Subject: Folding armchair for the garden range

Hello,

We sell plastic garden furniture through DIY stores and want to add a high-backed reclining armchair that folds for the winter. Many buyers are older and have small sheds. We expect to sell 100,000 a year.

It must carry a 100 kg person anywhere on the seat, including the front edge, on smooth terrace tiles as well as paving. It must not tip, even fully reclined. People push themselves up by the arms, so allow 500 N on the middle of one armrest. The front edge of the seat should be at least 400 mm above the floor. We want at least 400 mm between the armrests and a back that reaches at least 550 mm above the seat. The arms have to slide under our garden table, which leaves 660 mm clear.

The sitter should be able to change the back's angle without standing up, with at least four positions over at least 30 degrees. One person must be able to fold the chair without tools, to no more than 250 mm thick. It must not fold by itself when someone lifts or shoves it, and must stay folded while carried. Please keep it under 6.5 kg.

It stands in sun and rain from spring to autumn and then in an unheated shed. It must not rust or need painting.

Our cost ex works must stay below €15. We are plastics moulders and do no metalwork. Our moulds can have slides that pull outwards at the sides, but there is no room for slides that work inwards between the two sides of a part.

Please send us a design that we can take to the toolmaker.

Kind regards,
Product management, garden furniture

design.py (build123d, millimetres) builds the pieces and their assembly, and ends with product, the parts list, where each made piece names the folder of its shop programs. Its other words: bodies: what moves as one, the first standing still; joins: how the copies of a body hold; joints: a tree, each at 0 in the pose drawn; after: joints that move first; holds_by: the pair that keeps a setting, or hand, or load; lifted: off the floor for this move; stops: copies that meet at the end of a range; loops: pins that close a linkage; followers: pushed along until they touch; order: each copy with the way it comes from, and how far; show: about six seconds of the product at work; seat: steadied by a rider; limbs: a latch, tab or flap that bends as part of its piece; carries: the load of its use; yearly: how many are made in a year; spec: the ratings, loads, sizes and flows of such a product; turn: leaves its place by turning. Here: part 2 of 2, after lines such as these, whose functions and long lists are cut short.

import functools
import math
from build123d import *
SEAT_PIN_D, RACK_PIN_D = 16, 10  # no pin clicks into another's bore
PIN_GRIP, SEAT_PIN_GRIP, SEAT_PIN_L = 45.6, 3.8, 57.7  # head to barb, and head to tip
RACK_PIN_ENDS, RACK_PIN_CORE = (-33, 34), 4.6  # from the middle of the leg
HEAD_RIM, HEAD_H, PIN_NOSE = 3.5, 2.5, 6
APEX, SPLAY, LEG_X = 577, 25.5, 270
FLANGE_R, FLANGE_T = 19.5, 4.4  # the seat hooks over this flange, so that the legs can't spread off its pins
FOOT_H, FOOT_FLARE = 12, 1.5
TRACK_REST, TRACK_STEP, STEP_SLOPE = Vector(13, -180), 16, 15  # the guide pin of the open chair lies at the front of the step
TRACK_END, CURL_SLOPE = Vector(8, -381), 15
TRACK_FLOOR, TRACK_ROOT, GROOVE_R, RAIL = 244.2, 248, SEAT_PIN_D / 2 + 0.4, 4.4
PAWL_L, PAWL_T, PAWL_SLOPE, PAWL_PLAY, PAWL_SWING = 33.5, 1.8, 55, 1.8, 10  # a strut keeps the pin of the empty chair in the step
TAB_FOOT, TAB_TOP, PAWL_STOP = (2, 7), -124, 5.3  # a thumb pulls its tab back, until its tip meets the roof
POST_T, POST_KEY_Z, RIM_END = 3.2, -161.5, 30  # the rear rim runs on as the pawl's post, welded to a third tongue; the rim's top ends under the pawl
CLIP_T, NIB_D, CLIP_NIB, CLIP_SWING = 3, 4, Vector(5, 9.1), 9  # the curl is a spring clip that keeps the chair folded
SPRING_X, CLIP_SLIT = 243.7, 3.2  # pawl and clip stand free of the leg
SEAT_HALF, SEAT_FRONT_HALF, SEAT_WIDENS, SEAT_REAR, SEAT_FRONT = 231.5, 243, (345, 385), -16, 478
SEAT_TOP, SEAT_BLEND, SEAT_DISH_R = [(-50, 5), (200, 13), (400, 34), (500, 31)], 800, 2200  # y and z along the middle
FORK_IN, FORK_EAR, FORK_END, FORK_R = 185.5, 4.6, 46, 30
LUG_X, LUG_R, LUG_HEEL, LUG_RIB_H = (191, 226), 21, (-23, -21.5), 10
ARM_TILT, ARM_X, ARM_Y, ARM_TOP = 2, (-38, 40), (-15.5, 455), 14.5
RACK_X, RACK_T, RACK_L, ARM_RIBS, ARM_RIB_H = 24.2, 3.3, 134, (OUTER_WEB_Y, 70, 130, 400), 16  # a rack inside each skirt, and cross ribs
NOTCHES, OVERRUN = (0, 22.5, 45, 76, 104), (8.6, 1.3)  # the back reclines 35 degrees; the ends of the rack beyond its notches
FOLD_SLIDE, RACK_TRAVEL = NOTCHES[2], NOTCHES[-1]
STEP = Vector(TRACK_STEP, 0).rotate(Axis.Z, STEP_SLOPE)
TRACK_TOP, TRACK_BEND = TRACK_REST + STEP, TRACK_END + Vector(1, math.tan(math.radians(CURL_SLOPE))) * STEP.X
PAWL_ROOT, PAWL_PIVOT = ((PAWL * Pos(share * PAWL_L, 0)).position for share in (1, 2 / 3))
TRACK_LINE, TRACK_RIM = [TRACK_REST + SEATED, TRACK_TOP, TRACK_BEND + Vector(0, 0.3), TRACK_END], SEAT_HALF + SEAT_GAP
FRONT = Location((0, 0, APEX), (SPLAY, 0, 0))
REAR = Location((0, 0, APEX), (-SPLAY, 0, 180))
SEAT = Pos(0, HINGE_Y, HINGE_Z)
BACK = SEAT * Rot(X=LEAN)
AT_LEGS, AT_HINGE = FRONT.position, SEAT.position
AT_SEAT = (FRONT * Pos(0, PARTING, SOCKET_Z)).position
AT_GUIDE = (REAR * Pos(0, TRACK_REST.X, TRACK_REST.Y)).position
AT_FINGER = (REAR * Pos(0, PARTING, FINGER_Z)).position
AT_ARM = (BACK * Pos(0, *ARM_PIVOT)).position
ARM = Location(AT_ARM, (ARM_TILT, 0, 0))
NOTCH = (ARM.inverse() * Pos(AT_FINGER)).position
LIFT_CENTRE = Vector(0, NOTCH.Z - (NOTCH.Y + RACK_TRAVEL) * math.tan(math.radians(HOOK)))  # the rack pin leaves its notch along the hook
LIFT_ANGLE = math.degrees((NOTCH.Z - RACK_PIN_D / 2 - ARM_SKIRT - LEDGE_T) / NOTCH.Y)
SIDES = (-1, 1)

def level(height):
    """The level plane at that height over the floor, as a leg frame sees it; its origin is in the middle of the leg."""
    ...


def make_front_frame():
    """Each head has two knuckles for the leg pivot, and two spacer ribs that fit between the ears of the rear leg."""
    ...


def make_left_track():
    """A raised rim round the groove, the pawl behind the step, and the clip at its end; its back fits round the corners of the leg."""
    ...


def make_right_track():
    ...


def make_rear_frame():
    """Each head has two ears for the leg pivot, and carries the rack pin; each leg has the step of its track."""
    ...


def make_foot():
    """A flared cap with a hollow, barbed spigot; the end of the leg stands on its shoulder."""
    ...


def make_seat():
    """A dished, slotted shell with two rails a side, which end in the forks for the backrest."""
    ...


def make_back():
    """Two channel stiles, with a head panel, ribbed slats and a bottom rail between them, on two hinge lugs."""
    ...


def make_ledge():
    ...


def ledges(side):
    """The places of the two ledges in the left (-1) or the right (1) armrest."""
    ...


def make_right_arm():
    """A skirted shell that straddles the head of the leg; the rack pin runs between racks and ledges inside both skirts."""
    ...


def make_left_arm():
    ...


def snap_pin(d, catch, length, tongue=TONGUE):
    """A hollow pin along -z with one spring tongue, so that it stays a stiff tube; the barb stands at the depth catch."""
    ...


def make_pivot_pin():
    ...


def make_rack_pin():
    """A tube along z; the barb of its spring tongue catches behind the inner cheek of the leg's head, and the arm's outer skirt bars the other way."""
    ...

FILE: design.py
def make_seat_pin():
    return snap_pin(SEAT_PIN_D, SEAT_PIN_GRIP, SEAT_PIN_L)


def pins(at, x, head, turn=0):
    """The places of a left and a right pin whose heads bear at +-x, on the outside (1) or the inside (-1); tongues down, or turned forward."""
    return [Location((side * x, at.Y, at.Z), (turn, 90 * side * head, 90 * side * head)) for side in SIDES]

if __name__ == "__main__":
    foot, ledge, pivot_pin, rack_pin, seat_pin = make_foot(), make_ledge(), make_pivot_pin(), make_rack_pin(), make_seat_pin()
    assembly = Compound(children=[
        FRONT * make_front_frame(),  # Front frame-1
        REAR * make_rear_frame(),  # Rear frame-1
        REAR * make_left_track(),  # Left track-1
        REAR * make_right_track(),  # Right track-1
        SEAT * make_seat(),  # Seat-1
        BACK * make_back(),  # Backrest-1
        Pos(X=-LEG_X) * ARM * make_left_arm(),  # Left armrest-1
        Pos(X=LEG_X) * ARM * make_right_arm(),  # Right armrest-1
        *[Pos(X=side * LEG_X) * ARM * place * ledge for side in SIDES for place in ledges(side)],  # Ledge
        *[frame * Pos(side * LEG_X, 0, level(FOOT_H).origin.Z) * foot for frame in (FRONT, REAR) for side in SIDES],  # Foot
        *[place * pivot_pin for place in pins(AT_LEGS, LEG_X + PIN_GRIP / 2, 1)],  # Pivot pin
        *[place * pivot_pin for place in pins(AT_HINGE, SEAT_HALF - 0.1, 1)],  # Pivot pin
        *[place * pivot_pin for place in pins(AT_ARM, LEG_X - RACK_X + 0.2, 1, 90 + ARM_TILT)],  # Pivot pin
        *[place * rack_pin for place in pins(AT_FINGER, LEG_X + sum(RACK_PIN_ENDS) / 2, -1)],  # Rack pin
        *[place * seat_pin for place in pins(AT_SEAT, FORK_IN + 0.4, -1) + pins(AT_GUIDE, FORK_IN + 0.4, -1)],  # Seat pin
    ])

PP = {"material": "PP", "finish": "#f4f3ef plastic"}
ACETAL = {"material": "acetal (POM)", "finish": "#f4f3ef plastic"}
X = [1, 0, 0]
UP_FRONT, UP_REAR = (Plane(frame).z_dir for frame in (FRONT, REAR))
FOLD_LIFT, RUN_LIFT, STEP_ARC = 0.445, NOTCH.Y / (NOTCH.Y + RACK_TRAVEL), 180
STEP_ANGLE = 2 * math.degrees(math.asin(TRACK_STEP / 2 / STEP_ARC))
AT_STEP = (REAR * Pos(0, TRACK_REST.X, TRACK_REST.Y) * Rot(X=STEP_SLOPE - STEP_ANGLE / 2) * Pos(Z=STEP_ARC)).position
TRACK_WAY = (REAR * Pos(0, *tuple(TRACK_BEND - STEP)[:2])).position - AT_GUIDE
TRACK_TRAVEL = TRACK_WAY.length
IN_CURL = (TRACK_END - TRACK_REST).length / TRACK_TRAVEL
ARMS = (("left", -1, "1", "Left armrest-1"), ("right", 1, "2", "Right armrest-1"))
TRACKS, LEDGES = {-1: "Left track-1", 1: "Right track-1"}, {-1: ["Ledge-1", "Ledge-2"], 1: ["Ledge-3", "Ledge-4"]}


def on_side(at, x):
    return [x, at.Y, at.Z]


def put_pins(name, first, head):
    return [{"put": [f"{name}-{first + i}"], "from": [side * head, 0, 0], "travel": 75} for i, side in enumerate(SIDES)]


def racks(part, value):
    return {f"{side} rack.{part}": value for side, *_ in ARMS}


def pawls(angle):
    return {f"{side} pawl": angle for side, *_ in ARMS}


def pose(seconds, lift=0, recline=0, pawl=0, step=0, fold=0):
    """Lift, pawl, step and fold are shares of their ranges."""
    return {"move": {**racks("turn", lift * LIFT_ANGLE), **racks("slide", recline), **pawls(pawl * PAWL_SWING),
                     "track.turn": step * STEP_ANGLE, "track.slide": fold * TRACK_TRAVEL}, "seconds": seconds}


def limb(name, way, low, high, root, turn, swing):
    """A spring of the left or the right track, which is turned round with the rear frame."""
    x0, x1 = sorted((-way * (TRACK_RIM - 1), -way * (SPRING_X + 0.2)))
    return {"name": name, "of": TRACKS[way], "box": [[x0, low.X, low.Y], [x1, high.X, high.Y]],
            "at": (REAR * Pos((x0 + x1) / 2, root.X, root.Y)).position, "axis": [turn, 0, 0], "range": [0, swing]}


product = {
    "name": "Folding reclining garden chair",
    "yearly": 100000,
    "pieces": {name: {"folder": name.lower().replace(" ", "_"), **(ACETAL if name.endswith("pin") else PP)} for name in (
        "Front frame", "Rear frame", "Left track", "Right track", "Seat", "Backrest", "Left armrest", "Right armrest",
        "Ledge", "Foot", "Pivot pin", "Rack pin", "Seat pin")},
    "bodies": {
        "front legs": ["Front frame-1", "Foot-1", "Foot-2"],
        "rear legs": ["Rear frame-1", *TRACKS.values(), "Foot-3", "Foot-4", "Pivot pin-1", "Pivot pin-2"],
        "guide pins": ["Seat pin-3", "Seat pin-4"],
        "seat": ["Seat-1", "Pivot pin-3", "Pivot pin-4", "Seat pin-1", "Seat pin-2"],
        "back": ["Backrest-1", "Pivot pin-5", "Pivot pin-6"],
        **{f"{side} rack pin": [f"Rack pin-{n}"] for side, _, n, _ in ARMS},
        **{f"{side} arm": [arm, *LEDGES[way]] for side, way, _, arm in ARMS},
    },
    "joins": [
        # Ultrasonic shear welds at the tongues and the rebates, drawn as they lie afterwards; the tongues are moulded WELD_TIGHT wider
        *[[track, "Rear frame-1", "weld"] for track in TRACKS.values()],
        *[[ledge, arm, "weld"] for _, way, _, arm in ARMS for ledge in LEDGES[way]],
        # The spigots of the feet are a light press fit as well
        *[[f"Foot-{n}", "Front frame-1" if n < 3 else "Rear frame-1", "snap"] for n in (1, 2, 3, 4)],
        # Every pin snaps in and stays free to turn in its bores; most are counted with the piece that their barb catches on
        *[[f"Pivot pin-{n + 1}", ("Rear frame-1", "Seat-1", "Backrest-1")[n // 2], "snap"] for n in range(6)],
        *[[f"Seat pin-{n}", "Seat-1", "snap"] for n in (1, 2, 3, 4)],
        *[[f"Rack pin-{n}", "Rear frame-1", "snap"] for n in (1, 2)],
    ],
    "joints": [
        {"name": "legs", "type": "hinge", "on": "front legs", "moves": "rear legs", "at": on_side(AT_LEGS, LEG_X), "axis": X, "lifted": True},
        {"name": "track", "type": "turn-slide", "on": "rear legs", "moves": "guide pins", "axis": TRACK_WAY.normalized(), "about": [-1, 0, 0],
         "at": AT_STEP, "range": {"slide": [0, TRACK_TRAVEL], "turn": [0, STEP_ANGLE]}, "holds_by": ["Seat pin-3", "Rear frame-1"], "lifted": True,
         "after": {**pawls(PAWL_SWING), "track.slide": 0, "track.turn": STEP_ANGLE, **racks("turn", FOLD_LIFT * LIFT_ANGLE), **racks("slide", FOLD_SLIDE)}},
        {"name": "seat", "type": "hinge", "on": "guide pins", "moves": "seat", "at": on_side(AT_GUIDE, SEAT_HALF), "axis": X},
        {"name": "back", "type": "hinge", "on": "seat", "moves": "back", "at": on_side(AT_HINGE, LUG_X[1]), "axis": X},
        *[{"name": f"{side} rack pin", "type": "hinge", "on": "rear legs", "moves": f"{side} rack pin", "at": on_side(AT_FINGER, way * LEG_X), "axis": X}
          for side, way, _, _ in ARMS],
        *[{"name": f"{side} rack", "type": "turn-slide", "on": f"{side} rack pin", "moves": f"{side} arm", "axis": -Plane(ARM).y_dir, "about": X,
           "at": (ARM * Pos(way * LEG_X, LIFT_CENTRE.X, LIFT_CENTRE.Y)).position, "range": {"slide": [0, RACK_TRAVEL + OVERRUN[1]], "turn": [0, LIFT_ANGLE]},
           "after": {**racks("turn", RUN_LIFT * LIFT_ANGLE), "track.turn": 0, "track.slide": 0}, "holds_by": [arm, f"Rack pin-{n}"]} for side, way, n, arm in ARMS],
    ],

    "limbs": [
        *[limb(f"{side} pawl", way, TRACK_REST + Vector(0, 5), Vector(RIM_END - 0.2, TAB_TOP + 1), PAWL_PIVOT, 1, PAWL_SWING) for side, way, _, _ in ARMS],
        *[limb(f"{side} clip", way, TRACK_END - Vector(GROOVE_R + RAIL, 4), TRACK_END + Vector(GROOVE_R, GROOVE_R + RAIL + 2),
               TRACK_END - Vector(GROOVE_R + 0.6, 4), -1, CLIP_SWING) for side, way, _, _ in ARMS],
    ],
    "followers": [{"joint": f"{side} clip", "between": [f"{side} clip", f"Seat pin-{int(n) + 2}"], "toward": -1} for side, _, n, _ in ARMS],
    "loops": [
        {"between": ["seat", "front legs"], "at": on_side(AT_SEAT, TRACK_RIM + 2 * FLANGE_T), "axis": X},
        *[{"between": [f"{side} arm", "back"], "at": on_side(AT_ARM, way * TRACK_RIM), "axis": X} for side, way, _, _ in ARMS],
    ],
    "stops": [
        {"joint": "track.slide", "at": TRACK_TRAVEL, "between": ["Seat pin-3", "Left track-1"]},
        *[{"joint": f"{side} rack.slide", "at": RACK_TRAVEL + OVERRUN[1], "between": [arm, f"Rack pin-{n}"]} for side, _, n, arm in ARMS],
    ],
    "order": [
        {"group": "rear", "steps": [{"put": ["Rear frame-1"]}, *[{"put": [track], "from": [-way, 0, 0], "travel": 20} for way, track in TRACKS.items()],
                                    {"put": ["Foot-3", "Foot-4"], "from": -UP_REAR, "travel": 70}]},
        *[{"group": side, "steps": [{"put": [arm]}, {"put": LEDGES[way], "from": -Plane(ARM).z_dir, "travel": 20}]} for side, way, _, arm in ARMS],
        {"put": ["Front frame-1"]},
        {"put": ["Foot-1", "Foot-2"], "from": -UP_FRONT, "travel": 70},
        {"put": ["@rear"], "from": [0, -1, 0], "travel": 100},
        *put_pins("Pivot pin", 1, 1),
        {"put": ["Seat-1"], "from": [0, 0, 1], "travel": 350},
        *put_pins("Seat pin", 1, -1), *put_pins("Seat pin", 3, -1),
        {"put": ["Backrest-1"], "from": [0, -1, 1], "travel": 100},
        *put_pins("Pivot pin", 3, 1),
        *[{"put": [f"@{side}"], "from": [0, 0, 1], "travel": 60} for side, *_ in ARMS],
        *put_pins("Rack pin", 1, -1),
        *[{"put": [f"Pivot pin-{n}"], "path": [[side * (PIN_GRIP + PIN_NOSE + 0.5), 0, 0], [0, 0, -50]]} for n, side in zip((5, 6), SIDES)],
    ],
    "show": [
        pose(0.3, lift=RUN_LIFT),
        pose(1, lift=RUN_LIFT, recline=RACK_TRAVEL),
        pose(0.4, recline=RACK_TRAVEL),
        pose(0.3, lift=RUN_LIFT, recline=RACK_TRAVEL),
        pose(0.7, lift=RUN_LIFT),
        pose(0.3),
        pose(0.3, pawl=1),
        pose(0.3, pawl=1, step=1),
        pose(0.7, step=1, fold=0.35),
        pose(0.8, lift=0.5, step=1, fold=0.75),
        pose(0.6, lift=FOLD_LIFT, recline=FOLD_SLIDE, step=1, fold=1),
        pose(0.4, lift=FOLD_LIFT, recline=FOLD_SLIDE, fold=IN_CURL),
    ],
    "carries": [{"on": ["Seat-1"], "newtons": 1100}],
    "seat": "Seat-1",
    "spec": {"size": [620, None, 1090], "grams": 5800, "loads": [
        {"on": "Backrest-1", "newtons": 330, "way": Plane(BACK).y_dir * -1, "at": (BACK * Pos(0, -25, 350)).position},
        {"on": "Seat-1", "newtons": 1100, "way": [0, 0, -1], "at": (SEAT * Pos(0, SEAT_FRONT - 40, SEAT_TOP[-1][1])).position},
        *[{"on": "Right armrest-1", "newtons": 560, "way": [0, 0, -1], "at": (Pos(X=LEG_X) * ARM * Pos(0, y, ARM_TOP)).position} for y in (NOTCH.Y / 2, NOTCH.Y)],
        {"on": "Right armrest-1", "newtons": 400, "way": [0, 0, -1], "at": (Pos(X=LEG_X) * ARM * Pos(0, ARM_Y[1] - 100, ARM_TOP)).position},
    ]},
}
